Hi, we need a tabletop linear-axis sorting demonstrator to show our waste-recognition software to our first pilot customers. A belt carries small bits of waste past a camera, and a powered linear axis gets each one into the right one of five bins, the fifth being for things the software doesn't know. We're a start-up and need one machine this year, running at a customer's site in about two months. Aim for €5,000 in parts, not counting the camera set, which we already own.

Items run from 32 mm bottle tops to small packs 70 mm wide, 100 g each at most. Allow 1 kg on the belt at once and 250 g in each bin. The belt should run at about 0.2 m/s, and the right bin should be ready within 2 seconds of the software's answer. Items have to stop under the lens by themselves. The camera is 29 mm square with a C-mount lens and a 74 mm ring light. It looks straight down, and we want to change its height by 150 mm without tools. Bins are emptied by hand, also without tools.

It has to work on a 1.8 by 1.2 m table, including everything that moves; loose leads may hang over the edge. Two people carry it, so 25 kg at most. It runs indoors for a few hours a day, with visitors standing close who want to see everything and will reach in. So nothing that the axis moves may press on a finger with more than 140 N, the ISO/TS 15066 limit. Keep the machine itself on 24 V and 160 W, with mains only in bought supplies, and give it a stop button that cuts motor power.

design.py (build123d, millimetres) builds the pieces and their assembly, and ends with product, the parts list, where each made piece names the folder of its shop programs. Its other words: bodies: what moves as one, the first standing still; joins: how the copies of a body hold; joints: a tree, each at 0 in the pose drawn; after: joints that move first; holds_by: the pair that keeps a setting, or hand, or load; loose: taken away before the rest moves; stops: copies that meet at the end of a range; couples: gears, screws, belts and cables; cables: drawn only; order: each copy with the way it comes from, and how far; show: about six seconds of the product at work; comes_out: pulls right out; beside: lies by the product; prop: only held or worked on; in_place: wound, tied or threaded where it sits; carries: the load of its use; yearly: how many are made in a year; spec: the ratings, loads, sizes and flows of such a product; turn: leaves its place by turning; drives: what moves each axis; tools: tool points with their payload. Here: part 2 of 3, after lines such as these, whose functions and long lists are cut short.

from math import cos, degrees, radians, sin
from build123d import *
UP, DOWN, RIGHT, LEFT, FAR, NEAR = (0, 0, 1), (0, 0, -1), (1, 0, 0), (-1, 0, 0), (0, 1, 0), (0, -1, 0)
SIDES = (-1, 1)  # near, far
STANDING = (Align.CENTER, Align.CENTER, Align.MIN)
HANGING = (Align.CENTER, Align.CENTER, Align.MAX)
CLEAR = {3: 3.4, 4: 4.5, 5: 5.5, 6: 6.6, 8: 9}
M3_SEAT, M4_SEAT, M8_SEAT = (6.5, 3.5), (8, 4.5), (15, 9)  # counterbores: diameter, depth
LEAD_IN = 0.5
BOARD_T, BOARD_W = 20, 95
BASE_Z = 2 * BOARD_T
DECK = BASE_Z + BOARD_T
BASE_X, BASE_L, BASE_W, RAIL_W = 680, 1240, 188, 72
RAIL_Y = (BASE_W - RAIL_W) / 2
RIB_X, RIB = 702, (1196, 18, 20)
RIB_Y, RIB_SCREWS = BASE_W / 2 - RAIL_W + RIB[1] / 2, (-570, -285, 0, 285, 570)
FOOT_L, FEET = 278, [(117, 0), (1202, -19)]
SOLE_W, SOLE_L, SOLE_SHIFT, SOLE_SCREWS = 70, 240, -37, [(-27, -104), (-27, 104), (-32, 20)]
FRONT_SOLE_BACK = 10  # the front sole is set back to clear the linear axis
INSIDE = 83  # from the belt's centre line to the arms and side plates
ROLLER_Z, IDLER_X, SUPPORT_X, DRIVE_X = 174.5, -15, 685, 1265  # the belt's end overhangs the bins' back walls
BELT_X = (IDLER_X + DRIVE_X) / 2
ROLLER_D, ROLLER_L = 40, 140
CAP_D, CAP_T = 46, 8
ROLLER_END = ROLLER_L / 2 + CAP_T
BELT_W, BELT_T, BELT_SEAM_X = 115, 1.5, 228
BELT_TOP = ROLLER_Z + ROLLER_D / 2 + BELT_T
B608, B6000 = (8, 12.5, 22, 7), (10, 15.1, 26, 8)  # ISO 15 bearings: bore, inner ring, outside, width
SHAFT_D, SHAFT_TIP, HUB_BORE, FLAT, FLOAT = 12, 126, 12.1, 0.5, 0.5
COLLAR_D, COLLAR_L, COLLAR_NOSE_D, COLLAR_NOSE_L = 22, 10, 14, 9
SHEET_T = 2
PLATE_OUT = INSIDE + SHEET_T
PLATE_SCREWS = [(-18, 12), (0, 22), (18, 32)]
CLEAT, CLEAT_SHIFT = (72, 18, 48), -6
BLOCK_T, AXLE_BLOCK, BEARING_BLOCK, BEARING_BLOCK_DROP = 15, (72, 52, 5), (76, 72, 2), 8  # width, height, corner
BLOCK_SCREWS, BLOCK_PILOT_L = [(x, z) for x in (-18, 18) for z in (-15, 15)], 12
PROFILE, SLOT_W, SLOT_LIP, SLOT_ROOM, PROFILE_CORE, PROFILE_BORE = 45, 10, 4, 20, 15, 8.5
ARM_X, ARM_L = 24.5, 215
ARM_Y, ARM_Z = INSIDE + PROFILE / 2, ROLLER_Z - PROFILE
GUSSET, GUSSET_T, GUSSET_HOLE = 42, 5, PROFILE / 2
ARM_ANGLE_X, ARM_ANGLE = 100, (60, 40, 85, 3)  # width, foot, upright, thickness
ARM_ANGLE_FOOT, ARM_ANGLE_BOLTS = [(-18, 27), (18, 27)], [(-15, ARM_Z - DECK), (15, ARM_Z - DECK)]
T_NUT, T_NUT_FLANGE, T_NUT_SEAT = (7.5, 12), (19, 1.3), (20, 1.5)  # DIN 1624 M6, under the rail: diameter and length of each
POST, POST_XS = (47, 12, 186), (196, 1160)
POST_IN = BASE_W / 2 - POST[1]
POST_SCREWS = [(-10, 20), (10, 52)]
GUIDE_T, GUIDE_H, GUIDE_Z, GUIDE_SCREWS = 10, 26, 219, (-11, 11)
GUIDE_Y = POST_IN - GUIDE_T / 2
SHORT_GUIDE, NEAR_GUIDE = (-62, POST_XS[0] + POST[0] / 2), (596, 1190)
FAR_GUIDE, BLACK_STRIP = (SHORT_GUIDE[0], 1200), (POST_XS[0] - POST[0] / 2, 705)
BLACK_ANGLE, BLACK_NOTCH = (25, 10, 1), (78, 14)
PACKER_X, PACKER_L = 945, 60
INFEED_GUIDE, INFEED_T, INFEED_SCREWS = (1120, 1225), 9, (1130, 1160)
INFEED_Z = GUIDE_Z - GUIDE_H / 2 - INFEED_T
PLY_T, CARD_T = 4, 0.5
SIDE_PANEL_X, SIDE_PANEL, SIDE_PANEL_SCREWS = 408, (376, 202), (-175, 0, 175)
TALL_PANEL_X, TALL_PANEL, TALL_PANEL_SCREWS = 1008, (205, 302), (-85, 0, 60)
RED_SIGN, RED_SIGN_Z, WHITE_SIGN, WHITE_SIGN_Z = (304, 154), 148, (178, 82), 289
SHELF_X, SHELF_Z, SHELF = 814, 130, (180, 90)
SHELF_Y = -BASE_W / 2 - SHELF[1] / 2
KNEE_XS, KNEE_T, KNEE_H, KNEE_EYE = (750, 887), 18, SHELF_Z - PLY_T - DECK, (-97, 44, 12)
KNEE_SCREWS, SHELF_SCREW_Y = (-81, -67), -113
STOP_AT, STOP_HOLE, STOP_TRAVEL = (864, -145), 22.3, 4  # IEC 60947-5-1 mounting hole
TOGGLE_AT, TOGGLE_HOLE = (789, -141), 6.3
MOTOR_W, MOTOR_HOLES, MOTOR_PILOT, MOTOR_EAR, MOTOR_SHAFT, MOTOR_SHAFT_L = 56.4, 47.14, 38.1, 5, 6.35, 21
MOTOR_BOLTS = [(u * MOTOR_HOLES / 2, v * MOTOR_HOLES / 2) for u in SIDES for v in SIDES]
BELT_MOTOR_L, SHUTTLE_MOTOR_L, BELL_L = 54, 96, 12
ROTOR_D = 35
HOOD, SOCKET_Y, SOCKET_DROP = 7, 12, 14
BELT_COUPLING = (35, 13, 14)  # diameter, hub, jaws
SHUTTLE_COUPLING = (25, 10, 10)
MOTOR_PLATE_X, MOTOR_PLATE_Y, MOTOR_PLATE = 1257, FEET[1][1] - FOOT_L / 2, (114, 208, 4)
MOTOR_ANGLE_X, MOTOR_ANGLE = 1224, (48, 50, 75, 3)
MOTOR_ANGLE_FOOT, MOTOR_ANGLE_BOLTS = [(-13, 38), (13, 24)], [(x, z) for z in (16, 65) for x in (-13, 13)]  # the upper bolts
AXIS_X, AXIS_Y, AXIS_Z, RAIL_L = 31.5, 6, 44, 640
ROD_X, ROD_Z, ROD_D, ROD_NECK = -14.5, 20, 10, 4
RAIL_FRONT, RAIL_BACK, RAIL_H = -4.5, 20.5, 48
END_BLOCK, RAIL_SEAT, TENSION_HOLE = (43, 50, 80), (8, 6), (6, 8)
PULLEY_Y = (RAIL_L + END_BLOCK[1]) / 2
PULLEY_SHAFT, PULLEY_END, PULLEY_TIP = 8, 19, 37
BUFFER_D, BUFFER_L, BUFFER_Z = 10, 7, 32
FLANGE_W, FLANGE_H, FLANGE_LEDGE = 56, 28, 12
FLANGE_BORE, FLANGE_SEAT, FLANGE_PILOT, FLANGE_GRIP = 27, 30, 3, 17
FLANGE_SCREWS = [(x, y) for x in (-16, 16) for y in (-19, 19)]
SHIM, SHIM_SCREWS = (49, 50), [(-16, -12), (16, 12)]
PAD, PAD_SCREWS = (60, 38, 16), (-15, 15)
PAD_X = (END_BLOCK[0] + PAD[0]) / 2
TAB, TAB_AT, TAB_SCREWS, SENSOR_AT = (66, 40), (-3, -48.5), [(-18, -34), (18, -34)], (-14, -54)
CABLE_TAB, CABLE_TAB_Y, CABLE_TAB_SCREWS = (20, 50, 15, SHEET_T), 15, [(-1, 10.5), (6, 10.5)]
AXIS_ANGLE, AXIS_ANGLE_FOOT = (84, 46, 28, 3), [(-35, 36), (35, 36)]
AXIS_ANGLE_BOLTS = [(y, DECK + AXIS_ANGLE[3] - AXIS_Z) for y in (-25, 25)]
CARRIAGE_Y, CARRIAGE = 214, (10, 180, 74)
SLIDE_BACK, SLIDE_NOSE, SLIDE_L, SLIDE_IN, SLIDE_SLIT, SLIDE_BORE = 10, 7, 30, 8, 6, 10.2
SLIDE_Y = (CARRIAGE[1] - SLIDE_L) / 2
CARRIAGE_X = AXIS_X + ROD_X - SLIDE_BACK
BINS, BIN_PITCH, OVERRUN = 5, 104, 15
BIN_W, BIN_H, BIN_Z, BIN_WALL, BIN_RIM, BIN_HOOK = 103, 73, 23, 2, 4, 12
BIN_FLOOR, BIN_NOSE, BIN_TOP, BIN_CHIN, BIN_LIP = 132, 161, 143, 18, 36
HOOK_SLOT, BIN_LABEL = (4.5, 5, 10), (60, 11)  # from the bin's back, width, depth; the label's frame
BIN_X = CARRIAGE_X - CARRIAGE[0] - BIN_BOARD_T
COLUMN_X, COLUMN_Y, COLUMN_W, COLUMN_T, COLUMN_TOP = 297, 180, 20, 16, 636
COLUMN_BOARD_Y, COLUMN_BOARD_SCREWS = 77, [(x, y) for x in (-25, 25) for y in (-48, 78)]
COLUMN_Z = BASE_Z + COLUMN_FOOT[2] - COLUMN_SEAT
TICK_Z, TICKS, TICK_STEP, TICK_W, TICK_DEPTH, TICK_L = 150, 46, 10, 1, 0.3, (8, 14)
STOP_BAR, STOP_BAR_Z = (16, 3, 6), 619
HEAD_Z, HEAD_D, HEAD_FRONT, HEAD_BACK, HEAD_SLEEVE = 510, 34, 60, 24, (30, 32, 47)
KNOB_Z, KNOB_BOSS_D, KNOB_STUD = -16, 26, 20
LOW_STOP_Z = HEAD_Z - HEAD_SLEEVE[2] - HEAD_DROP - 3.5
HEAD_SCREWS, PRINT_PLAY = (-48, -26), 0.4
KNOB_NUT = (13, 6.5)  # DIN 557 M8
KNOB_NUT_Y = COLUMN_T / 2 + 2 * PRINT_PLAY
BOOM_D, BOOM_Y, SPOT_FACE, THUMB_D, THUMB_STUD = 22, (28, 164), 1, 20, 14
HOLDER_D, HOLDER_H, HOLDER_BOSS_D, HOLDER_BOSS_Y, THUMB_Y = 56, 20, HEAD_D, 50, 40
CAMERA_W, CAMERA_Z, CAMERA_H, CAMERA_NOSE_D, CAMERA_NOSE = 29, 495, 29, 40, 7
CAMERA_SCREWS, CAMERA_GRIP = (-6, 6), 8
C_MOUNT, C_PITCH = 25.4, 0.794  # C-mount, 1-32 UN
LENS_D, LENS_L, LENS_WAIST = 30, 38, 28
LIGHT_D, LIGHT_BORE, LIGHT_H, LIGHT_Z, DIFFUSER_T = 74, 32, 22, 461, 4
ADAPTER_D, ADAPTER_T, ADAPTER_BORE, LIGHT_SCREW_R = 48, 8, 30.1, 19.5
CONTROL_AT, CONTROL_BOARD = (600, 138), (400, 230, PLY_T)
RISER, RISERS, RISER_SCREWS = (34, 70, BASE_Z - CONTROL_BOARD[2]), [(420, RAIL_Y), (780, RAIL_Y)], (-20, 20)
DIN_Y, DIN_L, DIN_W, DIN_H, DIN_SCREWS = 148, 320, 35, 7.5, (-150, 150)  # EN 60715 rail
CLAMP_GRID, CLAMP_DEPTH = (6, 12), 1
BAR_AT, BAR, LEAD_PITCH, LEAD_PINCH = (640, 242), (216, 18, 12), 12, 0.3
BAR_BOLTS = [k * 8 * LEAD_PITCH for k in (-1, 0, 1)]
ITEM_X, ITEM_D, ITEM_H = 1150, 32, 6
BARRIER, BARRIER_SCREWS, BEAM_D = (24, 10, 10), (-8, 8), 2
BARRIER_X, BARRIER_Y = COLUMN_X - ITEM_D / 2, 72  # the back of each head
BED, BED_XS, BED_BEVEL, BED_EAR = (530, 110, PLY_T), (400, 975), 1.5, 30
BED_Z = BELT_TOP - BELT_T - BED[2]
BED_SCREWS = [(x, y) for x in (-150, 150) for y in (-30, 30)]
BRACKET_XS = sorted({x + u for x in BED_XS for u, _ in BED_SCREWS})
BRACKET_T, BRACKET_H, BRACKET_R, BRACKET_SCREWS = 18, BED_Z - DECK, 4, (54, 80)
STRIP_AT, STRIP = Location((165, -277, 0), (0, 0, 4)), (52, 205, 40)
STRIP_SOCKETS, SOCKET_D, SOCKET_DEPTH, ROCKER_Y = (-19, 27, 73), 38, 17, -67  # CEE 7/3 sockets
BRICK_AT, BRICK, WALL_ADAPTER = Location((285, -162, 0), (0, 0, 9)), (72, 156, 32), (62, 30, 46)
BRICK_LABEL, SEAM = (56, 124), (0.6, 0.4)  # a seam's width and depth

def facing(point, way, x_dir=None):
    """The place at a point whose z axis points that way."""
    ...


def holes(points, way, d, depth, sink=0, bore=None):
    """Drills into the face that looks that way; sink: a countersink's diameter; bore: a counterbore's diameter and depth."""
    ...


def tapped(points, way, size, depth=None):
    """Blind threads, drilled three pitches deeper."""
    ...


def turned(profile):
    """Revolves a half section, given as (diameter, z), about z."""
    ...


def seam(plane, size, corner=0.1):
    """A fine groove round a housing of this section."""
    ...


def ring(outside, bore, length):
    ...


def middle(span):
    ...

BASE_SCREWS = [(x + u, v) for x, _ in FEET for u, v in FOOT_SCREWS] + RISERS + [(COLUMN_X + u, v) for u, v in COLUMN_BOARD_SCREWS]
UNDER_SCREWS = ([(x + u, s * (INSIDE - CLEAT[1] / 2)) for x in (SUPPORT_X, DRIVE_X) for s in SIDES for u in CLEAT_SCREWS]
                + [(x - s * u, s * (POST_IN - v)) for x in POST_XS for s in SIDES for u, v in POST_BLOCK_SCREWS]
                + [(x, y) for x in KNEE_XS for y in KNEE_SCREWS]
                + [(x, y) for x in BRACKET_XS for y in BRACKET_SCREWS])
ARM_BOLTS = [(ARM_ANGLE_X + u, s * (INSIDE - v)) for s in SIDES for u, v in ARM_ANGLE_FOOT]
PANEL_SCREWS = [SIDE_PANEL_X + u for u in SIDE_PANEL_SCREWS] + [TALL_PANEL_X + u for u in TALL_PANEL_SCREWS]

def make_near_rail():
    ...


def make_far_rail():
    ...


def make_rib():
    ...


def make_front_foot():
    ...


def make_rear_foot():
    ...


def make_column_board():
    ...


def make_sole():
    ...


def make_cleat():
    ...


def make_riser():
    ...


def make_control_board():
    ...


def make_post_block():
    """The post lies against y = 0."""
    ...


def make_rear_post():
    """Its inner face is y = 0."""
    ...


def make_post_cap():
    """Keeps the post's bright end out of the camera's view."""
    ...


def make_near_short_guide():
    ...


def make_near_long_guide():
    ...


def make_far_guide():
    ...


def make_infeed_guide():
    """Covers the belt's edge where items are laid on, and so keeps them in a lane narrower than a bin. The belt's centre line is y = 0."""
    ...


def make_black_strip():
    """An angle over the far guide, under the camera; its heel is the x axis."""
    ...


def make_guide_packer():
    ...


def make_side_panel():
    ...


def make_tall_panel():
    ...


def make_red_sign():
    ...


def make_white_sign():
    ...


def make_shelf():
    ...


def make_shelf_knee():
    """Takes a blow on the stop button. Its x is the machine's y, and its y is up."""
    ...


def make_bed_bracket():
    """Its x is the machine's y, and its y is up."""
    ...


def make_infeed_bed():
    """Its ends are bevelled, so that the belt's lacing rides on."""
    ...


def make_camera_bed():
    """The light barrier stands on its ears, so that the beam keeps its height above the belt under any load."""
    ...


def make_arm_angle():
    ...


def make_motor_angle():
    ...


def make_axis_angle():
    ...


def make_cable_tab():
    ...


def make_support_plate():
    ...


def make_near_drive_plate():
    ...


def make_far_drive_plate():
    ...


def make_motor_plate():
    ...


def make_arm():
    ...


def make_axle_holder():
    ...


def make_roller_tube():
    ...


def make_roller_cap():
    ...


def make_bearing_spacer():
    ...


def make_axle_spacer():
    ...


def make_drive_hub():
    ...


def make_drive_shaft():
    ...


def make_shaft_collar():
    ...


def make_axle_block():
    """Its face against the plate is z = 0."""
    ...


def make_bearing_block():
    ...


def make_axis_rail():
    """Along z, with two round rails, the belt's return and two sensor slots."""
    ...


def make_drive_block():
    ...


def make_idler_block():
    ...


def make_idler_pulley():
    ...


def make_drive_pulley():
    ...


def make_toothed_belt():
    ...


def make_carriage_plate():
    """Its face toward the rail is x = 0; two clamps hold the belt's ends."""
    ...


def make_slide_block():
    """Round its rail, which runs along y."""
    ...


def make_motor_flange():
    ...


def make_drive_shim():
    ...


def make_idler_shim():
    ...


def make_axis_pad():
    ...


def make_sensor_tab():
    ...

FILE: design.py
def make_column():
    with BuildPart() as part:
        Box(COLUMN_W, COLUMN_T, COLUMN_TOP - COLUMN_Z, align=STANDING)
        with BuildSketch(Plane.XZ.offset(COLUMN_T / 2)):  # the height scale
            for k in range(TICKS):
                with Locations((0, TICK_Z - COLUMN_Z + k * TICK_STEP)):
                    SlotCenterToCenter(TICK_L[k % 5 == 0], TICK_W)
        extrude(amount=-TICK_DEPTH, mode=Mode.SUBTRACT)
        tapped([(0, 0, 0)], DOWN, 8)
        tapped([(0, -COLUMN_T / 2, STOP_BAR_Z - COLUMN_Z)], NEAR, 3)
        tapped([(0, COLUMN_T / 2, LOW_STOP_Z - COLUMN_Z)], FAR, 4)
    return part.part


def make_stop_bar():
    with BuildPart() as part:
        Box(*STOP_BAR)
        holes([(0, -STOP_BAR[1] / 2, 0)], NEAR, CLEAR[3], STOP_BAR[1])
    return part.part


def make_cross_head():
    """Round the column, z, and the boom, y. The knob draws its front wall against the column, and so presses its nut into the pocket."""
    with BuildPart() as part:
        with BuildSketch(Plane.XZ.offset(-HEAD_BACK)):
            Circle(HEAD_D / 2)
        extrude(amount=HEAD_BACK + HEAD_FRONT)
        fillet(part.edges().filter_by(GeomType.CIRCLE), 2)
        with BuildSketch():
            RectangleRounded(*HEAD_SLEEVE[:2], 4)
        extrude(amount=-HEAD_SLEEVE[2])
        with BuildSketch(Plane.YZ):  # web under the barrel
            Polygon((0, 0), (10 - HEAD_FRONT, 0), (10 - HEAD_FRONT, 2 - HEAD_D / 2), (0, -HEAD_SLEEVE[2]), align=None)
        extrude(amount=4, both=True)
        with Locations(facing((0, 0, KNOB_Z), FAR)):
            Cylinder(KNOB_BOSS_D / 2, HEAD_BACK + 1, align=STANDING)
        with Locations((0, PRINT_PLAY / 2, 0)):
            Box(COLUMN_W + PRINT_PLAY, COLUMN_T + PRINT_PLAY, 3 * HEAD_SLEEVE[2], mode=Mode.SUBTRACT)
        holes([(0, -HEAD_FRONT, 0)], NEAR, BOOM_D + 0.2, BOOM_Y[1] - COLUMN_Y + HEAD_FRONT, sink=BOOM_D + 2)
        holes([(0, HEAD_BACK + 1, KNOB_Z)], FAR, CLEAR[8], HEAD_BACK)
        with BuildSketch(Plane(facing((0, 0, KNOB_Z), FAR, RIGHT))):  # the nut's pocket, open to the column
            Rectangle(KNOB_NUT[0] + PRINT_PLAY, KNOB_NUT[0] + PRINT_PLAY)
        extrude(amount=KNOB_NUT_Y + KNOB_NUT[1], mode=Mode.SUBTRACT)
        holes([(-HEAD_D / 2, y, 0) for y in HEAD_SCREWS], LEFT, CLEAR[4], HEAD_D / 2, bore=(M4_SEAT[0], SPOT_FACE))
    return part.part


# The boom lies along z from the camera's end, with its x up
BOOM_THREADS = [(0, -BOOM_D / 2, COLUMN_Y + y - BOOM_Y[0]) for y in HEAD_SCREWS]
THUMB_THREAD = (BOOM_D / 2, 0, THUMB_Y - BOOM_Y[0])


def make_boom():
    """Its cross screws key it to the head and the holder, so the camera cannot turn."""
    with BuildPart() as part:
        Cylinder(BOOM_D / 2, BOOM_Y[1] - BOOM_Y[0], align=STANDING)
        chamfer(part.edges().filter_by(GeomType.CIRCLE), LEAD_IN)
        tapped(BOOM_THREADS, NEAR, 4)
        tapped([THUMB_THREAD], RIGHT, 5)
    return part.part


def make_camera_holder():
    with BuildPart() as part:
        Cylinder(HOLDER_D / 2, HOLDER_H)
        fillet(part.edges().filter_by(GeomType.CIRCLE), 1.5)
        with BuildSketch(Plane.XZ.offset(-HOLDER_BOSS_Y)):
            Circle(HOLDER_BOSS_D / 2)
        extrude(amount=30)
        with Locations((-PRINT_PLAY / 2, 0, 0)):
            Box(CAMERA_W + PRINT_PLAY, CAMERA_W + PRINT_PLAY, HOLDER_H, mode=Mode.SUBTRACT)
        holes([(0, HOLDER_BOSS_Y, 0)], FAR, BOOM_D + 0.2, HOLDER_BOSS_Y - BOOM_Y[0], sink=BOOM_D + 2)
        holes([(0, THUMB_Y, HOLDER_BOSS_D / 2)], UP, CLEAR[5], HOLDER_BOSS_D / 2, bore=(THUMB_D + 1, SPOT_FACE))
        holes([(HOLDER_D / 2, y, 0) for y in CAMERA_SCREWS], RIGHT, CLEAR[3], HOLDER_D / 2, bore=(M3_SEAT[0], (HOLDER_D - CAMERA_W) / 2 - CAMERA_GRIP))
    return part.part


def make_light_adapter():
    with BuildPart() as part:
        Cylinder(ADAPTER_D / 2, ADAPTER_T, align=STANDING)
        chamfer(part.edges().sort_by(Axis.Z)[-1], LEAD_IN)
        holes([(0, 0, ADAPTER_T)], UP, ADAPTER_BORE, ADAPTER_T, sink=ADAPTER_BORE + 2 * LEAD_IN)
        holes([(0, s * LIGHT_SCREW_R, ADAPTER_T) for s in SIDES], UP, CLEAR[3], ADAPTER_T)
        holes([(ADAPTER_D / 2, 0, ADAPTER_T / 2)], RIGHT, 4, ADAPTER_D / 2)
    return part.part


# ---------------------------------------------------------------- Standard parts

def hex_socket(top, across, depth):
    with BuildSketch(Plane.XY.offset(top)) as socket:
        RegularPolygon(across / 2, 6, major_radius=False)
    extrude(socket.sketch, amount=-depth, mode=Mode.SUBTRACT)


def cross_recess(top, d):
    with Locations((0, 0, top)):
        for turn in (0, 90):
            Box(d, d / 4, d / 3, rotation=(0, 0, turn), align=HANGING, mode=Mode.SUBTRACT)


def shank(d, length):
    return [(0, -length), (0.8 * d, -length), (d, 0.1 * d - length)]


def cap_screw(d, length):
    """ISO 4762"""
    head, key = {3: (5.5, 2.5), 4: (7, 3), 8: (13, 6)}[d]
    with BuildPart() as part:
        turned([*shank(d, length), (d, 0), (head, 0), (head, 0.9 * d), (head - 0.2 * d, d), (0, d)])
        hex_socket(d, key, 0.55 * d)
    return part.part


def button_screw(d, length):
    """ISO 7380"""
    head, key = {3: (5.7, 2), 4: (7.6, 2.5), 5: (9.5, 3), 6: (10.5, 4), 8: (14, 5)}[d]
    with BuildPart() as part:
        turned([*shank(d, length), (d, 0), (head, 0), (head, 0.55 * d), (0, 0.55 * d)])
        fillet(part.edges().filter_by(GeomType.CIRCLE).sort_by(Axis.Z)[-1], 0.45 * d)
        hex_socket(0.55 * d, key, 0.35 * d)
    return part.part


def countersunk_screw(d, length):
    """ISO 10642"""
    with BuildPart() as part:
        turned([*shank(d, length), (d, -0.62 * d), (2.24 * d, 0), (0, 0)])
        hex_socket(0, {4: 2.5, 5: 3}[d], 0.4 * d)
    return part.part


def set_screw(d, length):
    """ISO 4026"""
    with BuildPart() as part:
        turned([*shank(d, length), (d, 0), (0, 0)])
        hex_socket(0, d / 2, d / 2)
    return part.part


def wood_screw(d, length):
    with BuildPart() as part:
        turned([(0, -length), (0.3, -length), (d, 1.2 * d - length), (d, -d / 2), (2 * d, 0), (0, 0)])
        cross_recess(0, d)
    return part.part


def pan_screw(d, length):
    with BuildPart() as part:
        turned([(0, -length), (0.2 * d, -length), (d, 0.8 * d - length), (d, 0), (1.9 * d, 0), (1.9 * d, 0.8 * d), (0, 0.8 * d)])
        fillet(part.edges().filter_by(GeomType.CIRCLE).sort_by(Axis.Z)[-1], 0.35 * d)
        cross_recess(0.8 * d, d)
    return part.part


def nut(d, across, height):
    with BuildPart() as part:
        turned([(d, 0), (across, 0), (1.2 * across, 0.07 * across), (1.2 * across, height - 0.07 * across), (across, height), (d, height)])
        with BuildSketch():
            RegularPolygon(across / 2 + 0.005, 6, major_radius=False)
        extrude(amount=height, mode=Mode.INTERSECT)
    return part.part


def lock_nut(d):
    """ISO 10511"""
    across, hexagon, collar, height = {4: (7, 3.2, 6.6, 5), 5: (8, 4.7, 7.5, 6.2)}[d]
    with BuildPart() as part:
        add(nut(d, across, hexagon))
        turned([(d, hexagon), (collar, hexagon), (collar - 1, height), (d, height)])
    return part.part


def threaded_rod(d, length):
    with BuildPart() as part:
        turned([*shank(d, length), (d, 0), (0, 0)])
    return part.part


def make_t_nut():
    """Its flange bears on z = 0."""
    with BuildPart() as part:
        Cylinder(T_NUT_FLANGE[0] / 2, T_NUT_FLANGE[1], align=HANGING)
        Cylinder(T_NUT[0] / 2, T_NUT[1] - T_NUT_FLANGE[1], align=STANDING)
        Hole(3)
    return part.part


def make_knob_nut():
    with BuildPart() as part:
        Box(KNOB_NUT[0], *KNOB_NUT, align=STANDING)
        Hole(4)
    return part.part


def inner_ring(bearing):
    return ring(bearing[1], bearing[0], bearing[3])


def outer_ring(bearing):
    with BuildPart() as part:
        add(ring(bearing[2], bearing[1] + 0.1, bearing[3]))
        chamfer(part.edges().filter_by(GeomType.CIRCLE).group_by(SortBy.RADIUS)[-1], 0.3)
    return part.part


def make_buffer():
    with BuildPart() as part:
        Cone(0.42 * BUFFER_D, BUFFER_D / 2, BUFFER_L, align=HANGING)
    return part.part


def make_gusset():
    """Its heel lies on the y axis."""
    with BuildPart() as part:
        with BuildSketch(Plane.XZ) as side:
            Polygon((0, 0), (GUSSET, 0), (GUSSET, GUSSET_T + 3), (GUSSET_T + 3, GUSSET), (0, GUSSET), align=None)
            fillet(side.vertices(), 1.5)
        extrude(amount=GUSSET / 2, both=True)
        with BuildSketch(Plane.XY.offset(GUSSET_T)):
            with Locations((GUSSET_T, 0)):
                RectangleRounded(2 * GUSSET, GUSSET - 6, 3, align=(Align.MIN, Align.CENTER))
        extrude(amount=GUSSET, mode=Mode.SUBTRACT)
        holes([(GUSSET_HOLE, 0, GUSSET_T)], UP, CLEAR[8], GUSSET_T)
        holes([(GUSSET_T, 0, GUSSET_HOLE)], RIGHT, CLEAR[8], GUSSET_T)
    return part.part


def make_slot_nut():
    """For slot 10; z = 0 is the profile's face."""
    half = [(4.8, -1), (4.8, -SLOT_LIP), (9.5, -SLOT_LIP), (9.5, -8), (7, -11)]
    with BuildPart() as part:
        with BuildSketch(Plane.YZ):
            Polygon(*[(-u, v) for u, v in half], *half[::-1], align=None)
        extrude(amount=10, both=True)
        Hole(4)
    return part.part


def belt_loop(centres, wheel_d, thickness, width):
    with BuildPart() as part:
        with BuildSketch():
            SlotCenterToCenter(centres, wheel_d + 2 * thickness)
            SlotCenterToCenter(centres, wheel_d, mode=Mode.SUBTRACT)
        extrude(amount=width / 2, both=True)
    return part.part


def make_conveyor_belt():
    with BuildPart() as part:
        add(belt_loop(DRIVE_X - IDLER_X, ROLLER_D, BELT_T, BELT_W))
        with Locations((BELT_SEAM_X - BELT_X, BELT_TOP - ROLLER_Z, 0)):  # the flush lacing
            Box(2, 2 * SEAM[1], BELT_W, mode=Mode.SUBTRACT)
    return part.part


def make_bin():
    """An open-fronted stacking bin; its back is x = 0."""
    band, ledge = BIN_H - BIN_HOOK, BIN_H - 8
    tub_w = BIN_W - 2 * BIN_RIM
    with BuildPart() as part:
        with BuildSketch(Plane.XZ):  # tub
            Polygon((0, 0), (0, BIN_H), (-BIN_TOP, BIN_H), (2 - BIN_NOSE, BIN_LIP), (2 - BIN_NOSE, BIN_CHIN + 8), (-BIN_FLOOR, 0), align=None)
        extrude(amount=tub_w / 2, both=True)
        with BuildSketch(Plane.XZ) as rim:  # stacking rim, nose and hook
            Polygon((BIN_HOOK - 0.5, band), (BIN_HOOK - 0.5, BIN_H), (-BIN_TOP - 1, BIN_H), (-BIN_NOSE - 1, BIN_LIP), (2 - BIN_NOSE, BIN_CHIN),
                    (-BIN_TOP, BIN_CHIN), (-BIN_FLOOR, band), align=None)
            fillet(rim.vertices(), 2)
        extrude(amount=BIN_W / 2, both=True)
        with BuildPart(mode=Mode.SUBTRACT) as room:
            with BuildSketch(Plane.XZ):
                Polygon((-BIN_WALL, BIN_WALL), (-BIN_WALL, BIN_H + 10), (2 + BIN_WALL - BIN_NOSE, BIN_H + 10), (2 + BIN_WALL - BIN_NOSE, BIN_CHIN + 9), (1 - BIN_FLOOR, BIN_WALL), align=None)
            extrude(amount=tub_w / 2 - BIN_WALL, both=True)
            fillet(room.edges(), 3)
        with Locations((BIN_WALL, 0, ledge)):
            Box(2 * BIN_NOSE, BIN_W - 2 * BIN_WALL, BIN_H, align=(Align.MAX, Align.CENTER, Align.MIN), mode=Mode.SUBTRACT)
        with Locations((-BIN_TOP, 0, BIN_LIP)):  # open front
            Box(BIN_NOSE, tub_w - 2 * BIN_WALL, BIN_H, align=(Align.MAX, Align.CENTER, Align.MIN), mode=Mode.SUBTRACT)
        with Locations((HOOK_SLOT[0], 0, band)):
            Box(HOOK_SLOT[1], tub_w, HOOK_SLOT[2], align=(Align.MIN, Align.CENTER, Align.MIN), mode=Mode.SUBTRACT)
        with Locations(*[(4 - BIN_FLOOR, s * (tub_w / 2 - BIN_WALL), 1) for s in SIDES]):  # ribs
            Box(2, 3, ledge - 1, align=STANDING)
        with Locations(*[(4 - BIN_FLOOR, s * (tub_w + BIN_RIM) / 2, 0) for s in SIDES]):  # outer ribs, under the rim
            Box(2, BIN_RIM, band, align=STANDING)
        with Locations((2 - BIN_NOSE, 0, middle((BIN_CHIN, BIN_LIP)))):  # the label's frame
            Box(BIN_RIM, *BIN_LABEL, align=(Align.MAX, Align.CENTER, Align.CENTER), mode=Mode.SUBTRACT)
    return part.part


def make_crown_cap():
    with BuildPart() as part:
        turned([(ITEM_D - 1, 0), (ITEM_D, 0), (27, ITEM_H / 2), (26, ITEM_H), (0, ITEM_H), (0, ITEM_H - 0.4), (25.2, ITEM_H - 0.4), (26.2, ITEM_H / 2)])
    return part.part


# ---------------------------------------------------------------- Motors and couplings

def motor_body(start, end, bore):
    """A length of NEMA 23 body behind the face z = 0, its corners relieved for the screws."""
    with BuildSketch(Plane.XY.offset(-start)) as section:
        Rectangle(MOTOR_W, MOTOR_W)
        chamfer(section.vertices(), 9)
        with Locations(*MOTOR_BOLTS):
            Circle(4.2, mode=Mode.SUBTRACT)
        Circle(bore / 2, mode=Mode.SUBTRACT)
    extrude(section.sketch, amount=start - end)


def make_motor_front():
    with BuildPart() as part:
        with BuildSketch():
            RectangleRounded(MOTOR_W, MOTOR_W, 4)
        extrude(amount=-MOTOR_EAR)
        Cylinder(MOTOR_PILOT / 2, 1.6, align=STANDING)
        motor_body(MOTOR_EAR, BELL_L, MOTOR_SHAFT + 0.05)
        Hole((MOTOR_SHAFT + 0.05) / 2)
        holes([(x, y, 0) for x, y in MOTOR_BOLTS], UP, CLEAR[4], MOTOR_EAR)
    return part.part


def make_belt_stator():
    with BuildPart() as part:
        motor_body(BELL_L, BELT_MOTOR_L - BELL_L, ROTOR_D + 0.6)
    return part.part


def make_motor_back():
    with BuildPart() as part:
        motor_body(BELT_MOTOR_L - BELL_L, BELT_MOTOR_L, MOTOR_SHAFT + 0.05)
        with Locations((-MOTOR_W / 2, 0, BELL_L / 2 - BELT_MOTOR_L)):
            Box(12, 14, 9)  # grommet
    return part.part


def make_shuttle_motor():
    cover = SHUTTLE_MOTOR_L - 20
    with BuildPart() as part:
        add(make_motor_front())
        motor_body(BELL_L, cover - BELL_L, ROTOR_D + 0.6)
        motor_body(cover - BELL_L, SHUTTLE_MOTOR_L, MOTOR_SHAFT + 0.05)
        with Locations((0, 0, -SHUTTLE_MOTOR_L)):
            Cylinder(MOTOR_SHAFT, 3, align=STANDING)
        for z in (BELL_L, cover - BELL_L):  # seams of the end shields
            with BuildSketch(Plane.XY.offset(-z)):
                Rectangle(MOTOR_W + 2, MOTOR_W + 2)
                Rectangle(MOTOR_W - 1, MOTOR_W - 1, mode=Mode.SUBTRACT)
            extrude(amount=0.6, mode=Mode.SUBTRACT)
        with Locations((-MOTOR_W / 2 - HOOD, 0, -SHUTTLE_MOTOR_L)):
            Box(HOOD + 1, 38, 30, align=(Align.MIN, Align.CENTER, Align.MIN))
        with Locations(*[facing((-MOTOR_W / 2 - HOOD, s * SOCKET_Y, SOCKET_DROP - SHUTTLE_MOTOR_L), LEFT) for s in SIDES]):
            Cylinder(6, 9, align=STANDING)  # M12 sockets
    return part.part


def rotor(length):
    with BuildPart() as part:
        turned([(0, MOTOR_SHAFT_L), (MOTOR_SHAFT - 1, MOTOR_SHAFT_L), (MOTOR_SHAFT, MOTOR_SHAFT_L - LEAD_IN), (MOTOR_SHAFT, -BELL_L - 0.2), (ROTOR_D, -BELL_L - 0.2),
                (ROTOR_D, BELL_L + 0.2 - length), (MOTOR_SHAFT, BELL_L + 0.2 - length), (MOTOR_SHAFT, 2 - length), (0, 2 - length)])
        with Locations((MOTOR_SHAFT / 2 - FLAT, 0, MOTOR_SHAFT_L)):
            Box(2, MOTOR_SHAFT, 15, align=(Align.MIN, Align.CENTER, Align.MAX), mode=Mode.SUBTRACT)
    return part.part


def sectors(d, count, first, spread):
    """The section of a coupling's jaws, or of its spider's legs."""
    with BuildSketch() as section:
        with PolarLocations(0, count, first):
            Polygon((0, 0), *[(d * cos(radians(a)), d * sin(radians(a))) for a in (-spread / 2, spread / 2)], align=None)
        Circle(d / 4, mode=Mode.SUBTRACT)
        Circle(d / 2, mode=Mode.INTERSECT)
    return section.sketch


def coupling_hub(size, bore):
    d, hub, jaws = size
    with BuildPart() as part:
        Cylinder(d / 2, hub, align=HANGING)
        chamfer(part.edges().sort_by(Axis.Z)[0], 1)
        extrude(sectors(d, 3, 30, 40), amount=jaws - 1, dir=UP)
        holes([(0, 0, -hub)], DOWN, bore, hub, sink=bore + 2 * LEAD_IN)
        holes([(d / 2, 0, -hub / 2)], RIGHT, 4, d / 2)
    return part.part


def coupling_spider(size):
    d, _, jaws = size
    with BuildPart() as part:
        Cylinder(d / 4, jaws, align=STANDING)
        extrude(sectors(d, 6, 0, 20), amount=jaws, dir=UP)
        Hole(d / 8)
    return part.part


# ---------------------------------------------------------------- Optics, switches and controls

def fluted_knob(d, height, stud, length, flutes):
    """The stud's tip is z = 0."""
    with BuildPart() as part:
        turned([(0, 0), (stud - 1, 0), (stud, LEAD_IN), (stud, length), (d - 2, length), (d, length + 1), (d, length + height - 2), (d - 4, length + height), (0, length + height)])
        with Locations((0, 0, length)):
            with PolarLocations(d / 2, flutes):
                Cylinder(0.8 * d / flutes, height, align=STANDING, mode=Mode.SUBTRACT)
    return part.part


USB_AT, TRIGGER_AT = (5, -8), (-4, 6)


def make_camera():
    with BuildPart() as part:
        with BuildSketch():
            RectangleRounded(CAMERA_W, CAMERA_W, 2)
        extrude(amount=CAMERA_H)
        Cylinder(CAMERA_NOSE_D / 2, CAMERA_NOSE, align=HANGING)
        holes([(0, 0, -CAMERA_NOSE)], DOWN, C_MOUNT, 8)
        holes([(CAMERA_W / 2, y, HEAD_Z - CAMERA_Z) for y in CAMERA_SCREWS], RIGHT, 3, 5.5)
        with Locations((*USB_AT, CAMERA_H)):
            Box(12, 2.4, 6, align=HANGING, mode=Mode.SUBTRACT)  # USB 3 Micro-B socket
        holes([(*TRIGGER_AT, CAMERA_H)], UP, 7, 4)  # trigger socket
    return part.part


def make_usb_plug():
    with BuildPart() as part:
        Box(12, 2.44, 5.5, align=HANGING)
        with BuildSketch():
            RectangleRounded(18, 9, 3)
        extrude(amount=22)
        turned([(0, 22), (8, 22), (6, 38), (0, 38)])
    return part.part


def make_lens():
    with BuildPart() as part:
        turned([(0, 4), (C_MOUNT, 4), (C_MOUNT, 0), (LENS_D, 0), (LENS_D, -5), (LENS_D - 2, -5), (LENS_D - 2, -6), (LENS_D, -6), (LENS_D, -12), (LENS_D - 2, -12),
                (LENS_D - 2, -13), (LENS_D, -13), (LENS_D, -21), (LENS_WAIST, -21), (LENS_WAIST, -25), (LENS_D, -25), (LENS_D, -LENS_L),
                (LENS_D - 4, -LENS_L), (LENS_D - 12, 4 - LENS_L), (0, 4 - LENS_L)])
    return part.part


def make_ring_light():
    with BuildPart() as part:
        turned([(LIGHT_BORE, 0), (LIGHT_D, 0), (LIGHT_D, -LIGHT_H), (LIGHT_D - 8, -LIGHT_H), (LIGHT_BORE, 5 - LIGHT_H)])
        fillet(part.edges().filter_by(GeomType.CIRCLE).group_by(SortBy.RADIUS)[-1], 2)
        with BuildSketch(Plane.XY.offset(DIFFUSER_T - LIGHT_H)):  # the diffuser's seam
            Circle(LIGHT_D)
            Circle(LIGHT_D / 2 - SEAM[1], mode=Mode.SUBTRACT)
        extrude(amount=SEAM[0], mode=Mode.SUBTRACT)
        holes([(0, s * LIGHT_SCREW_R, 0) for s in SIDES], UP, 3, 10)
    return part.part


def make_stop_housing():
    """The shelf's face is z = 0."""
    with BuildPart() as part:
        turned([(0, -14), (22, -14), (22, 0), (27, 0), (27, 15), (25, 16), (18.1, 16), (18.1, 8), (20.2, 8), (20.2, 6 - STOP_TRAVEL), (0, 6 - STOP_TRAVEL)])
        with Locations((0, 0, -14)):
            Box(15, 15, 20, align=HANGING)  # two break contacts
    return part.part


def make_stop_cap():
    with BuildPart() as part:
        turned([(0, 6), (20, 6), (20, 8), (18, 8), (18, 16 + STOP_TRAVEL), (27, 16 + STOP_TRAVEL), (28, 30), (34, 33), (34, 39), (0, 39)])
        fillet(part.edges().filter_by(GeomType.CIRCLE).sort_by(Axis.Z)[-1], 3)
    return part.part


def make_toggle_switch():
    with BuildPart() as part:
        with Locations((0, 0, -PLY_T)):
            Box(13, 8, 14, align=HANGING)
            Cylinder(3, PLY_T + 5, align=STANDING)
        with Locations((0, 0, 4)):
            Cone(1.2, 1.6, 7, align=STANDING)
    return part.part


SENSOR_Z, SENSOR_L = AXIS_Z + CARRIAGE[2] / 2 + 0.8, 52  # set by its nuts; on aluminium it is sure to switch within 1.3


def make_home_switch():
    with BuildPart() as part:
        turned([(0, 0), (10.5, 0), (10.5, 6), (12, 6), (12, SENSOR_L - 6), (9, SENSOR_L - 6), (7, SENSOR_L), (0, SENSOR_L)])
    return part.part


def make_motor_plug():
    with BuildPart() as part:
        turned([(0, 8), (12, 8), (12, 0), (15, 0), (15, 11), (12, 11), (12, 13), (14, 13), (13, 32), (9, 45), (0, 45)])
    return part.part


def make_light_barrier():
    """It stands on z = 0, with its back at y = 0."""
    length, depth, height = BARRIER
    with BuildPart() as part:
        Box(*BARRIER, align=(Align.CENTER, Align.MIN, Align.MIN))
        fillet(part.edges().filter_by(Axis.Z), 1.5)
        holes([(x, depth / 2, height) for x in BARRIER_SCREWS], UP, CLEAR[3], height)
        holes([(0, depth, height / 2)], FAR, BEAM_D, 1)  # lens
    return part.part


def make_din_rail():
    """The top of its flanges is z = 0."""
    half = [(DIN_W / 2, 0), (12.5, 0), (12.5, 1 - DIN_H)], [(13.5, -DIN_H), (13.5, -1), (DIN_W / 2, -1)]
    with BuildPart() as part:
        with BuildSketch(Plane.YZ):
            Polygon(*half[0], *[(-u, v) for u, v in half[0][::-1] + half[1][::-1]], *half[1], align=None)
        extrude(amount=DIN_L / 2, both=True)
        holes([(x, 0, 1 - DIN_H) for x in DIN_SCREWS], UP, CLEAR[4], 1)
    return part.part


def din_module(module):
    """A housing hooked on the rail, with spring terminals in its top."""
    width, depth, height, columns, rows = module
    with BuildPart() as part:
        with BuildSketch(Plane.YZ) as side:
            with Locations((0, -4)):
                Rectangle(depth, height + 4, align=(Align.CENTER, Align.MIN))
            chamfer(side.vertices().group_by(Axis.Y)[-1], 4)
            Rectangle(DIN_W, 1, align=(Align.CENTER, Align.MAX), mode=Mode.SUBTRACT)
            Rectangle(DIN_W - 3, 4, align=(Align.CENTER, Align.MAX), mode=Mode.SUBTRACT)
        extrude(amount=width / 2, both=True)
        with BuildSketch(Plane.XY.offset(height)):
            with GridLocations(*CLAMP_GRID, columns, rows):
                Rectangle(3, 4)
        extrude(amount=-CLAMP_DEPTH, mode=Mode.SUBTRACT)
    return part.part


def make_mains_strip():
    with BuildPart() as part:
        with BuildSketch():
            RectangleRounded(*STRIP[:2], 10)
        extrude(amount=STRIP[2])
        fillet(part.edges().group_by(Axis.Z)[-1], 3)
        holes([(0, y, STRIP[2]) for y in STRIP_SOCKETS], UP, SOCKET_D, SOCKET_DEPTH)
        with Locations((0, ROCKER_Y, STRIP[2])):
            Box(22, 20, 8, align=HANGING, mode=Mode.SUBTRACT)
    return part.part


def make_strip_rocker():
    with BuildPart() as part:
        with BuildSketch(Plane.XZ):
            Polygon((-11, -8), (11, -8), (11, 4), (0, 1.5), (-11, 1), align=None)
        extrude(amount=10, both=True)
    return part.part


def make_mains_plug():
    with BuildPart() as part:
        turned([(0, -SOCKET_DEPTH), (SOCKET_D, -SOCKET_DEPTH), (SOCKET_D, 2), (24, 6), (18, 22), (11, 26), (9, 34), (0, 34)])
    return part.part


def make_wall_adapter():
    with BuildPart() as part:
        with Locations((-11, 0, 0)):
            Box(*WALL_ADAPTER, align=STANDING)
        fillet(part.edges(), 3)
        seam(Plane(origin=(-11, 0, 8)), WALL_ADAPTER[:2], 3)
        Cylinder(SOCKET_D / 2, SOCKET_DEPTH, align=HANGING)
    return part.part


def make_motor_supply():
    with BuildPart() as part:
        Box(*BRICK, align=STANDING)
        fillet(part.edges(), 4)
        seam(Plane.XY.offset(BRICK[2] / 2), BRICK[:2], 4)
        with BuildSketch(Plane.XY.offset(BRICK[2])):  # the rating plate's recess
            RectangleRounded(*BRICK_LABEL, 2)
        extrude(amount=-SEAM[1], mode=Mode.SUBTRACT)
        with Locations(facing((0, -BRICK[1] / 2, BRICK[2] / 2), NEAR, RIGHT)):
            Box(24, 17, 22, align=STANDING)  # the mains lead's IEC 60320 plug
            Cone(6.5, 3.5, 46, align=STANDING)
            for k in range(4):  # ribs of its bend relief
                with Locations((0, 0, 25 + 6 * k)):
                    Cylinder(7 - 0.7 * k, 3, align=STANDING)
        with Locations(facing((0, BRICK[1] / 2, BRICK[2] / 2), FAR)):
            Cone(5, 3.5, 14, align=STANDING)
    return part.part


# ---------------------------------------------------------------- Places

def inward(x, side, y, z):
    """At y from the centre line on that side, its own +y toward the belt."""
    return Location((x, side * y, z), (0, 0, 90 + 90 * side))


def outward(x, side, y, z=ROLLER_Z):
    """At y from the centre line on that side, its own z away from the belt and its x up."""
    return facing((x, side * y, z), (0, side, 0), UP)

def upright(x, y, z):
    """A flat piece stood up, its top face toward the operator."""
    return facing((x, y, z), NEAR, RIGHT)


def on(places, points, way):
    """Fasteners at these points of each placed piece."""
    return [place * facing(point, way) for place in places for point in points]


def behind(screws, grip):
    """The nuts of these screws."""
    return [place * Location((0, 0, -grip), (180, 0, 0)) for place in screws]


FLIP = Rot(180, 0, 0)
cross_boards = [Pos(x, y, BOARD_T) for x, y in (*FEET, (COLUMN_X, COLUMN_BOARD_Y))]
soles = [cross_boards[0] * Pos(FRONT_SOLE_BACK, 0, 0), *cross_boards[1:]]
posts = [inward(x, s, POST_IN, DECK) for x in POST_XS for s in SIDES]
arm_angles = [inward(ARM_ANGLE_X, s, INSIDE, DECK) for s in SIDES]
gussets = [Location((IDLER_X + u * PROFILE / 2, s * ARM_Y, ARM_Z + PROFILE / 2), (0, 0, 90 - 90 * u)) for s in SIDES for u in SIDES]
motor_angle = Pos(MOTOR_ANGLE_X, MOTOR_PLATE_Y, BASE_Z)
free_ends = [(x, s) for x in (IDLER_X, SUPPORT_X) for s in SIDES]
drive_line = outward(DRIVE_X, 1, 0)
belt_motor = drive_line * Pos(0, 0, MOTOR_PLATE_Y - MOTOR_PLATE[2])
belt_hubs = [drive_line * Pos(0, 0, -SHAFT_TIP) * FLIP, drive_line * Pos(0, 0, -SHAFT_TIP - BELT_COUPLING[2])]
collar = drive_line * Pos(0, 0, -PLATE_OUT - B6000[3] - COLLAR_NOSE_L - COLLAR_L)
drive_end, idler_end = Pos(AXIS_X, AXIS_Y + PULLEY_Y, AXIS_Z), Pos(AXIS_X, AXIS_Y - PULLEY_Y, AXIS_Z) * FLIP
shims = [Pos(AXIS_X, AXIS_Y + s * PULLEY_Y, 0) for s in SIDES]
flange = drive_end * Pos(0, 0, END_BLOCK[2] / 2)
shuttle_motor = flange * Pos(0, 0, FLANGE_H) * FLIP
shuttle_hubs = [drive_end * Pos(0, 0, PULLEY_TIP), drive_end * Pos(0, 0, PULLEY_TIP + SHUTTLE_COUPLING[2]) * FLIP]
motor_plug = shuttle_motor * facing((-MOTOR_W / 2 - HOOD - 1, -SOCKET_Y, SOCKET_DROP - SHUTTLE_MOTOR_L), LEFT)
cable_tab = flange * facing((-FLANGE_W / 2, CABLE_TAB_Y, FLANGE_H), DOWN, NEAR)
axis_angle = facing((AXIS_X + RAIL_BACK, 0, DECK + AXIS_ANGLE[3]), DOWN, FAR)
home_switch = Pos(AXIS_X + SENSOR_AT[0], AXIS_Y + PULLEY_Y + SENSOR_AT[1], SENSOR_Z)
carriage = Pos(CARRIAGE_X, CARRIAGE_Y, AXIS_Z)
slides = [carriage * Location((SLIDE_BACK, u * SLIDE_Y, v * ROD_Z), (90 - 90 * v, 0, 0)) for u in SIDES for v in SIDES]
bins = [Pos(BIN_X, k * BIN_PITCH, BIN_Z) for k in range(BINS)]
head, holder, light = Pos(COLUMN_X, COLUMN_Y, HEAD_Z), Pos(COLUMN_X, 0, HEAD_Z), Pos(COLUMN_X, 0, LIGHT_Z)
usb_plug = Pos(COLUMN_X + USB_AT[0], USB_AT[1], CAMERA_Z + CAMERA_H)
sockets = [STRIP_AT * Location((0, y, STRIP[2]), (0, 0, turn)) for y, turn in zip(STRIP_SOCKETS, (-45, -45, 135))]
beds = [Pos(x, 0, BED_Z) for x in BED_XS]
barriers = [inward(BARRIER_X, s, BARRIER_Y, BED_Z + BED[2]) for s in SIDES]
barrier_screws = on(barriers, [(x, BARRIER[1] / 2, BARRIER[2]) for x in BARRIER_SCREWS], UP)
small_bearings = [outward(x, s, ROLLER_END - B608[3]) for x, s in free_ends]
drive_bearings = [outward(DRIVE_X, s, PLATE_OUT) for s in SIDES]
blocks = [facing((x, s * PLATE_OUT, ROLLER_Z), (0, -s, 0), (s, 0, 0)) for x in (SUPPORT_X, DRIVE_X) for s in SIDES]
slot_nuts = ([g * p for g in gussets for p in (Pos(GUSSET_HOLE, 0, 0), facing((0, 0, GUSSET_HOLE), RIGHT, FAR))]
             + [a * facing((x, 0, z), FAR, RIGHT) for a in arm_angles for x, z in ARM_ANGLE_BOLTS])
motor_bolts = on([belt_motor], [(x, y, -MOTOR_EAR) for x, y in MOTOR_BOLTS], DOWN)
din_bolts = [facing((CONTROL_AT[0] + x, DIN_Y, 0), DOWN) for x in DIN_SCREWS]
plate_bolts = on([motor_angle], [(x, -MOTOR_PLATE[2], z) for x, z in MOTOR_ANGLE_BOLTS], NEAR)
bar_bolts = [facing((BAR_AT[0] + x, BAR_AT[1], 0), DOWN) for x in BAR_BOLTS]
guide_fixings = posts + [inward(PACKER_X, -1, POST_IN, DECK)]
infeed_guides = [Pos(INFEED_GUIDE[0], 0, INFEED_Z + INFEED_T) * FLIP, Pos(INFEED_GUIDE[0], 0, INFEED_Z)]

# M4 set screws: the place of the hub, the radius that the tip bears on, and the height in the hub
SET_SCREW_L = 6
set_screws = [hub * facing((r + SET_SCREW_L, 0, z), RIGHT) for hub, r, z in (
    *[(outward(DRIVE_X, s, ROLLER_END), SHAFT_D / 2 - FLAT, -CAP_T / 2) for s in SIDES],
    (collar, B6000[0] / 2 - FLAT, COLLAR_L / 2),
    (belt_hubs[0], B6000[0] / 2 - FLAT, -BELT_COUPLING[1] / 2),
    (belt_hubs[1], MOTOR_SHAFT / 2 - FLAT, -BELT_COUPLING[1] / 2),
    (shuttle_hubs[0], PULLEY_SHAFT / 2 - FLAT, -SHUTTLE_COUPLING[1] / 2),
    (shuttle_hubs[1], MOTOR_SHAFT / 2 - FLAT, -SHUTTLE_COUPLING[1] / 2),
    (light, LENS_WAIST / 2, ADAPTER_T / 2))]

if __name__ == "__main__":
    def each(piece, places):
        return [place * piece for place in places]

    assembly = Compound(children=[
        Pos(BASE_X, -RAIL_Y, BASE_Z) * make_near_rail(),  # Near rail-1
        Pos(BASE_X, RAIL_Y, BASE_Z) * make_far_rail(),  # Far rail-1
        *each(make_rib(), [Pos(RIB_X, s * RIB_Y, DECK) for s in SIDES]),  # Rib
        *each(wood_screw(3, 35), [facing((RIB_X + x, s * RIB_Y, BASE_Z), DOWN) for s in SIDES for x in RIB_SCREWS]),  # Rib screw
        cross_boards[0] * make_front_foot(),  # Front foot-1
        cross_boards[1] * make_rear_foot(),  # Rear foot-1
        cross_boards[2] * make_column_board(),  # Column board-1
        *each(make_sole(), [p * Pos(SOLE_SHIFT, 0, -BOARD_T) for p in soles]),  # Sole
        *each(make_cleat(), [Pos(x + CLEAT_SHIFT, s * (INSIDE - CLEAT[1] / 2), DECK) for x in (SUPPORT_X, DRIVE_X) for s in SIDES]),  # Cleat
        *each(make_riser(), [Pos(x, y, CONTROL_BOARD[2]) for x, y in RISERS]),  # Riser
        Pos(*CONTROL_AT, 0) * make_control_board(),  # Control board-1
        *each(wood_screw(4, 35), on(soles, [(x, y, BOARD_T) for x, y in SOLE_SCREWS], UP)),  # Sole screw
        *each(wood_screw(4, 40), [Pos(x, y, DECK) for x, y in BASE_SCREWS]),  # Base screw
        *each(wood_screw(4, 35), [facing((x, y + v, 0), DOWN) for x, y in RISERS for v in RISER_SCREWS]),  # Riser screw
        *each(wood_screw(4, 45), [facing((x, y, BASE_Z), DOWN) for x, y in UNDER_SCREWS]),  # Cleat screw
        *each(pan_screw(4.2, 19), on([axis_angle], [(x, y, 0) for x, y in AXIS_ANGLE_FOOT], DOWN)),  # Angle screw
        *each(pan_screw(4.2, 19), on([motor_angle], [(x, y, MOTOR_ANGLE[3]) for x, y in MOTOR_ANGLE_FOOT], UP)),  # Angle screw

        *each(make_post_block(), posts),  # Post block
        *each(make_rear_post(), posts[:2]),  # Front post
        posts[2] * make_rear_post(),  # Rear post-1
        posts[3] * make_rear_post(),  # Plain post-1
        *each(make_post_cap(), [p * Pos(0, 0, POST[2]) for p in posts[:2]]),  # Post cap
        *each(wood_screw(4, 35), on(posts, [(x, -POST[1], z) for x, z in POST_SCREWS], NEAR)),  # Post screw
        Pos(middle(SHORT_GUIDE), -GUIDE_Y, GUIDE_Z) * make_near_short_guide(),  # Near short guide-1
        Pos(middle(NEAR_GUIDE), -GUIDE_Y, GUIDE_Z) * make_near_long_guide(),  # Near long guide-1
        Pos(middle(FAR_GUIDE), GUIDE_Y, GUIDE_Z) * make_far_guide(),  # Far guide-1
        facing((BLACK_STRIP[0], POST_IN - GUIDE_T - BLACK_ANGLE[2], GUIDE_Z + GUIDE_H / 2 + BLACK_ANGLE[2]), FAR, RIGHT) * make_black_strip(),  # Black strip-1
        Pos(PACKER_X, -POST_IN - POST[1] / 2, GUIDE_Z) * make_guide_packer(),  # Guide packer-1
        *each(wood_screw(3, 20), on(guide_fixings, [(x, GUIDE_T, GUIDE_Z - DECK) for x in GUIDE_SCREWS], FAR)),  # Guide screw
        *each(make_infeed_guide(), infeed_guides),  # Infeed guide
        *each(wood_screw(3, 25), [facing((x, s * GUIDE_Y, INFEED_Z), DOWN) for s in SIDES for x in INFEED_SCREWS]),  # Infeed screw
        upright(SIDE_PANEL_X, -BASE_W / 2, BASE_Z) * make_side_panel(),  # Side panel-1
        upright(TALL_PANEL_X, -BASE_W / 2, BASE_Z) * make_tall_panel(),  # Tall panel-1
        *each(wood_screw(3, 20), [upright(x, -BASE_W / 2 - PLY_T, BASE_Z + BOARD_T / 2) for x in PANEL_SCREWS]),  # Panel screw
        upright(SIDE_PANEL_X, -BASE_W / 2 - PLY_T, RED_SIGN_Z) * make_red_sign(),  # Red sign-1
        upright(TALL_PANEL_X, -BASE_W / 2 - PLY_T, WHITE_SIGN_Z) * make_white_sign(),  # White sign-1

        *each(make_bed_bracket(), [facing((x - BRACKET_T / 2, 0, DECK), RIGHT, FAR) for x in BRACKET_XS]),  # Bed bracket
        beds[0] * make_camera_bed(),  # Camera bed-1
        beds[1] * make_infeed_bed(),  # Infeed bed-1
        *each(wood_screw(3, 16), on(beds, [(x, y, BED[2]) for x, y in BED_SCREWS], UP)),  # Bed screw
        *each(make_light_barrier(), barriers),  # Light barrier
        *each(button_screw(3, 20), barrier_screws),  # Barrier screw
        *each(nut(3, 5.5, 2.4), behind(barrier_screws, BARRIER[2] + BED[2])),  # Barrier nut

        *each(make_shelf_knee(), [facing((x - KNEE_T / 2, 0, DECK), RIGHT, FAR) for x in KNEE_XS]),  # Shelf knee
        Pos(SHELF_X, SHELF_Y, SHELF_Z - PLY_T) * make_shelf(),  # Shelf-1
        *each(pan_screw(4.2, 19), [Pos(x, SHELF_SCREW_Y, SHELF_Z) for x in KNEE_XS]),  # Shelf screw
        Pos(*STOP_AT, SHELF_Z) * make_stop_housing(),  # Stop housing-1
        Pos(*STOP_AT, SHELF_Z) * make_stop_cap(),  # Stop cap-1
        Pos(*STOP_AT, SHELF_Z - PLY_T) * FLIP * nut(22, 27, 6),  # Stop nut-1
        Pos(*TOGGLE_AT, SHELF_Z) * make_toggle_switch(),  # Toggle switch-1
        Pos(*TOGGLE_AT, SHELF_Z) * nut(6, 10, 3.2),  # Toggle nut-1

        *each(make_arm_angle(), arm_angles),  # Arm angle
        *each(make_t_nut(), [Pos(x, y, BASE_Z + T_NUT_SEAT[1]) for x, y in ARM_BOLTS]),  # T-nut
        *each(button_screw(6, 20), [Pos(x, y, DECK + ARM_ANGLE[3]) for x, y in ARM_BOLTS]),  # Arm bolt
        *each(make_arm(), [facing((ARM_X, s * ARM_Y, ARM_Z), RIGHT, FAR) for s in SIDES]),  # Arm
        *each(make_axle_holder(), [outward(IDLER_X, s, ARM_Y) for s in SIDES]),  # Axle holder
        *each(make_gusset(), gussets),  # Gusset
        *each(make_slot_nut(), slot_nuts),  # Slot nut
        *each(button_screw(8, 16), on(gussets, [(GUSSET_HOLE, 0, GUSSET_T)], UP)),  # Take-up screw
        *each(button_screw(8, 16), on(gussets, [(GUSSET_T, 0, GUSSET_HOLE)], RIGHT)),  # Gusset screw
        *each(button_screw(8, 16), on(arm_angles, [(x, ARM_ANGLE[3], z) for x, z in ARM_ANGLE_BOLTS], FAR)),  # Arm screw

        *each(make_support_plate(), [upright(SUPPORT_X, y, DECK) for y in (-INSIDE, PLATE_OUT)]),  # Support plate
        upright(DRIVE_X, -INSIDE, DECK) * make_near_drive_plate(),  # Near drive plate-1
        upright(DRIVE_X, PLATE_OUT, DECK) * make_far_drive_plate(),  # Far drive plate-1
        *each(pan_screw(4.2, 19), [outward(x + u, s, PLATE_OUT, DECK + z) for x in (SUPPORT_X, DRIVE_X) for s in SIDES for u, z in PLATE_SCREWS]),  # Plate screw
        *each(make_axle_block(), blocks[:2]),  # Axle block
        *each(make_bearing_block(), blocks[2:]),  # Bearing block
        *each(pan_screw(3.5, 13), on(blocks, [(x, y, SHEET_T) for x, y in BLOCK_SCREWS], UP)),  # Block screw
        *each(make_roller_tube(), [outward(x, 1, 0) for x in (IDLER_X, SUPPORT_X, DRIVE_X)]),  # Roller tube
        *each(make_roller_cap(), [outward(x, s, ROLLER_END) for x, s in free_ends]),  # Roller cap
        *each(inner_ring(B608), small_bearings),  # Inner ring
        *each(outer_ring(B608), small_bearings),  # Outer ring
        *each(make_bearing_spacer(), [outward(x, 1, B608[3] - ROLLER_END) for x in (IDLER_X, SUPPORT_X)]),  # Bearing spacer
        *each(make_axle_spacer(), [outward(x, s, ROLLER_END) for x, s in free_ends]),  # Axle spacer
        outward(IDLER_X, -1, 150) * threaded_rod(8, 300),  # Idler axle-1
        outward(SUPPORT_X, -1, 110) * threaded_rod(8, 220),  # Support axle-1
        *each(ring(16, 8.4, 1.6), [outward(SUPPORT_X, s, PLATE_OUT + BLOCK_T) for s in SIDES]),  # Axle washer
        *each(nut(8, 13, 6.8), [outward(x, s, y) for x, y in ((IDLER_X, INSIDE + PROFILE), (SUPPORT_X, PLATE_OUT + BLOCK_T + 1.6)) for s in SIDES]),  # Axle nut
        *each(make_drive_hub(), [outward(DRIVE_X, s, ROLLER_END) for s in SIDES]),  # Drive hub
        drive_line * make_drive_shaft(),  # Drive shaft-1
        *each(inner_ring(B6000), drive_bearings),  # Drive inner ring
        *each(outer_ring(B6000), drive_bearings),  # Drive outer ring
        collar * make_shaft_collar(),  # Shaft collar-1
        *each(set_screw(4, SET_SCREW_L), set_screws),  # Set screw
        upright(BELT_X, 0, ROLLER_Z) * make_conveyor_belt(),  # Conveyor belt-1
        Pos(ITEM_X, 0, BELT_TOP) * make_crown_cap(),  # Crown cap-1

        motor_angle * make_motor_angle(),  # Motor angle-1
        upright(MOTOR_PLATE_X, MOTOR_PLATE_Y, 0) * make_motor_plate(),  # Motor plate-1
        *each(button_screw(5, 16), plate_bolts),  # Plate bolt
        *each(lock_nut(5), behind(plate_bolts, MOTOR_PLATE[2] + MOTOR_ANGLE[3])),  # Plate nut
        belt_motor * make_motor_front(),  # Motor front-1
        belt_motor * make_belt_stator(),  # Belt stator-1
        belt_motor * make_motor_back(),  # Motor back-1
        belt_motor * rotor(BELT_MOTOR_L),  # Belt rotor-1
        *each(cap_screw(4, 16), motor_bolts),  # Motor bolt
        *each(lock_nut(4), behind(motor_bolts, MOTOR_EAR + MOTOR_PLATE[2])),  # Motor nut
        belt_hubs[0] * coupling_hub(BELT_COUPLING, B6000[0]),  # Roller coupling hub-1
        belt_hubs[1] * coupling_hub(BELT_COUPLING, MOTOR_SHAFT),  # Belt motor hub-1
        belt_hubs[1] * coupling_spider(BELT_COUPLING),  # Belt spider-1

        upright(AXIS_X, AXIS_Y, AXIS_Z) * make_axis_rail(),  # Axis rail-1
        drive_end * make_drive_block(),  # Drive block-1
        idler_end * make_idler_block(),  # Idler block-1
        *each(make_buffer(), on([drive_end, idler_end], [(ROD_X, -END_BLOCK[1] / 2, s * BUFFER_Z) for s in SIDES], FAR)),  # Buffer
        drive_end * make_drive_pulley(),  # Drive pulley-1
        idler_end * make_idler_pulley(),  # Idler pulley-1
        Location((AXIS_X, AXIS_Y, AXIS_Z), (0, 0, 90)) * make_toothed_belt(),  # Toothed belt-1
        shims[0] * make_idler_shim(),  # Idler shim-1
        shims[1] * make_drive_shim(),  # Drive shim-1
        *each(countersunk_screw(4, 12), on(shims, [(x, y, 0) for x, y in SHIM_SCREWS], DOWN)),  # Shim screw
        shims[0] * Pos(PAD_X, 0, PLY_T) * make_axis_pad(),  # Axis pad-1
        *each(wood_screw(3, 16), on(shims[:1], [(PAD_X + x, 0, 0) for x in PAD_SCREWS], DOWN)),  # Pad screw
        axis_angle * make_axis_angle(),  # Axis angle-1
        *each(cap_screw(4, 8), on([axis_angle], [(x, AXIS_ANGLE[3], z) for x, z in AXIS_ANGLE_BOLTS], FAR)),  # Axis screw
        flange * make_motor_flange(),  # Motor flange-1
        *each(cap_screw(4, 25), on([flange], [(x, y, FLANGE_GRIP) for x, y in FLANGE_SCREWS], UP)),  # Flange screw
        shuttle_hubs[0] * coupling_hub(SHUTTLE_COUPLING, PULLEY_SHAFT),  # Pulley coupling hub-1
        shuttle_hubs[1] * coupling_hub(SHUTTLE_COUPLING, MOTOR_SHAFT),  # Shuttle motor hub-1
        shuttle_hubs[0] * coupling_spider(SHUTTLE_COUPLING),  # Shuttle spider-1
        shuttle_motor * make_shuttle_motor(),  # Shuttle motor-1
        shuttle_motor * rotor(SHUTTLE_MOTOR_L - 20),  # Shuttle rotor-1
        *each(cap_screw(4, 12), on([shuttle_motor], [(x, y, -MOTOR_EAR) for x, y in MOTOR_BOLTS], DOWN)),  # Motor screw
        motor_plug * make_motor_plug(),  # Motor plug-1
        flange * Pos(*TAB_AT, FLANGE_H - PLY_T) * make_sensor_tab(),  # Sensor tab-1
        *each(button_screw(3, 10), on([flange], [(x, y, FLANGE_H) for x, y in TAB_SCREWS], UP)),  # Tab screw
        home_switch * make_home_switch(),  # Home switch-1
        *each(nut(12, 18, 6), [flange * Pos(*SENSOR_AT, z) for z in (FLANGE_H, FLANGE_H - PLY_T - 6)]),  # Switch nut
        cable_tab * make_cable_tab(),  # Cable tab-1
        *each(button_screw(3, 6), on([cable_tab], [(x, SHEET_T, z) for x, z in CABLE_TAB_SCREWS], FAR)),  # Cable tab screw

        carriage * make_carriage_plate(),  # Carriage plate-1
        *each(make_slide_block(), slides),  # Slide block
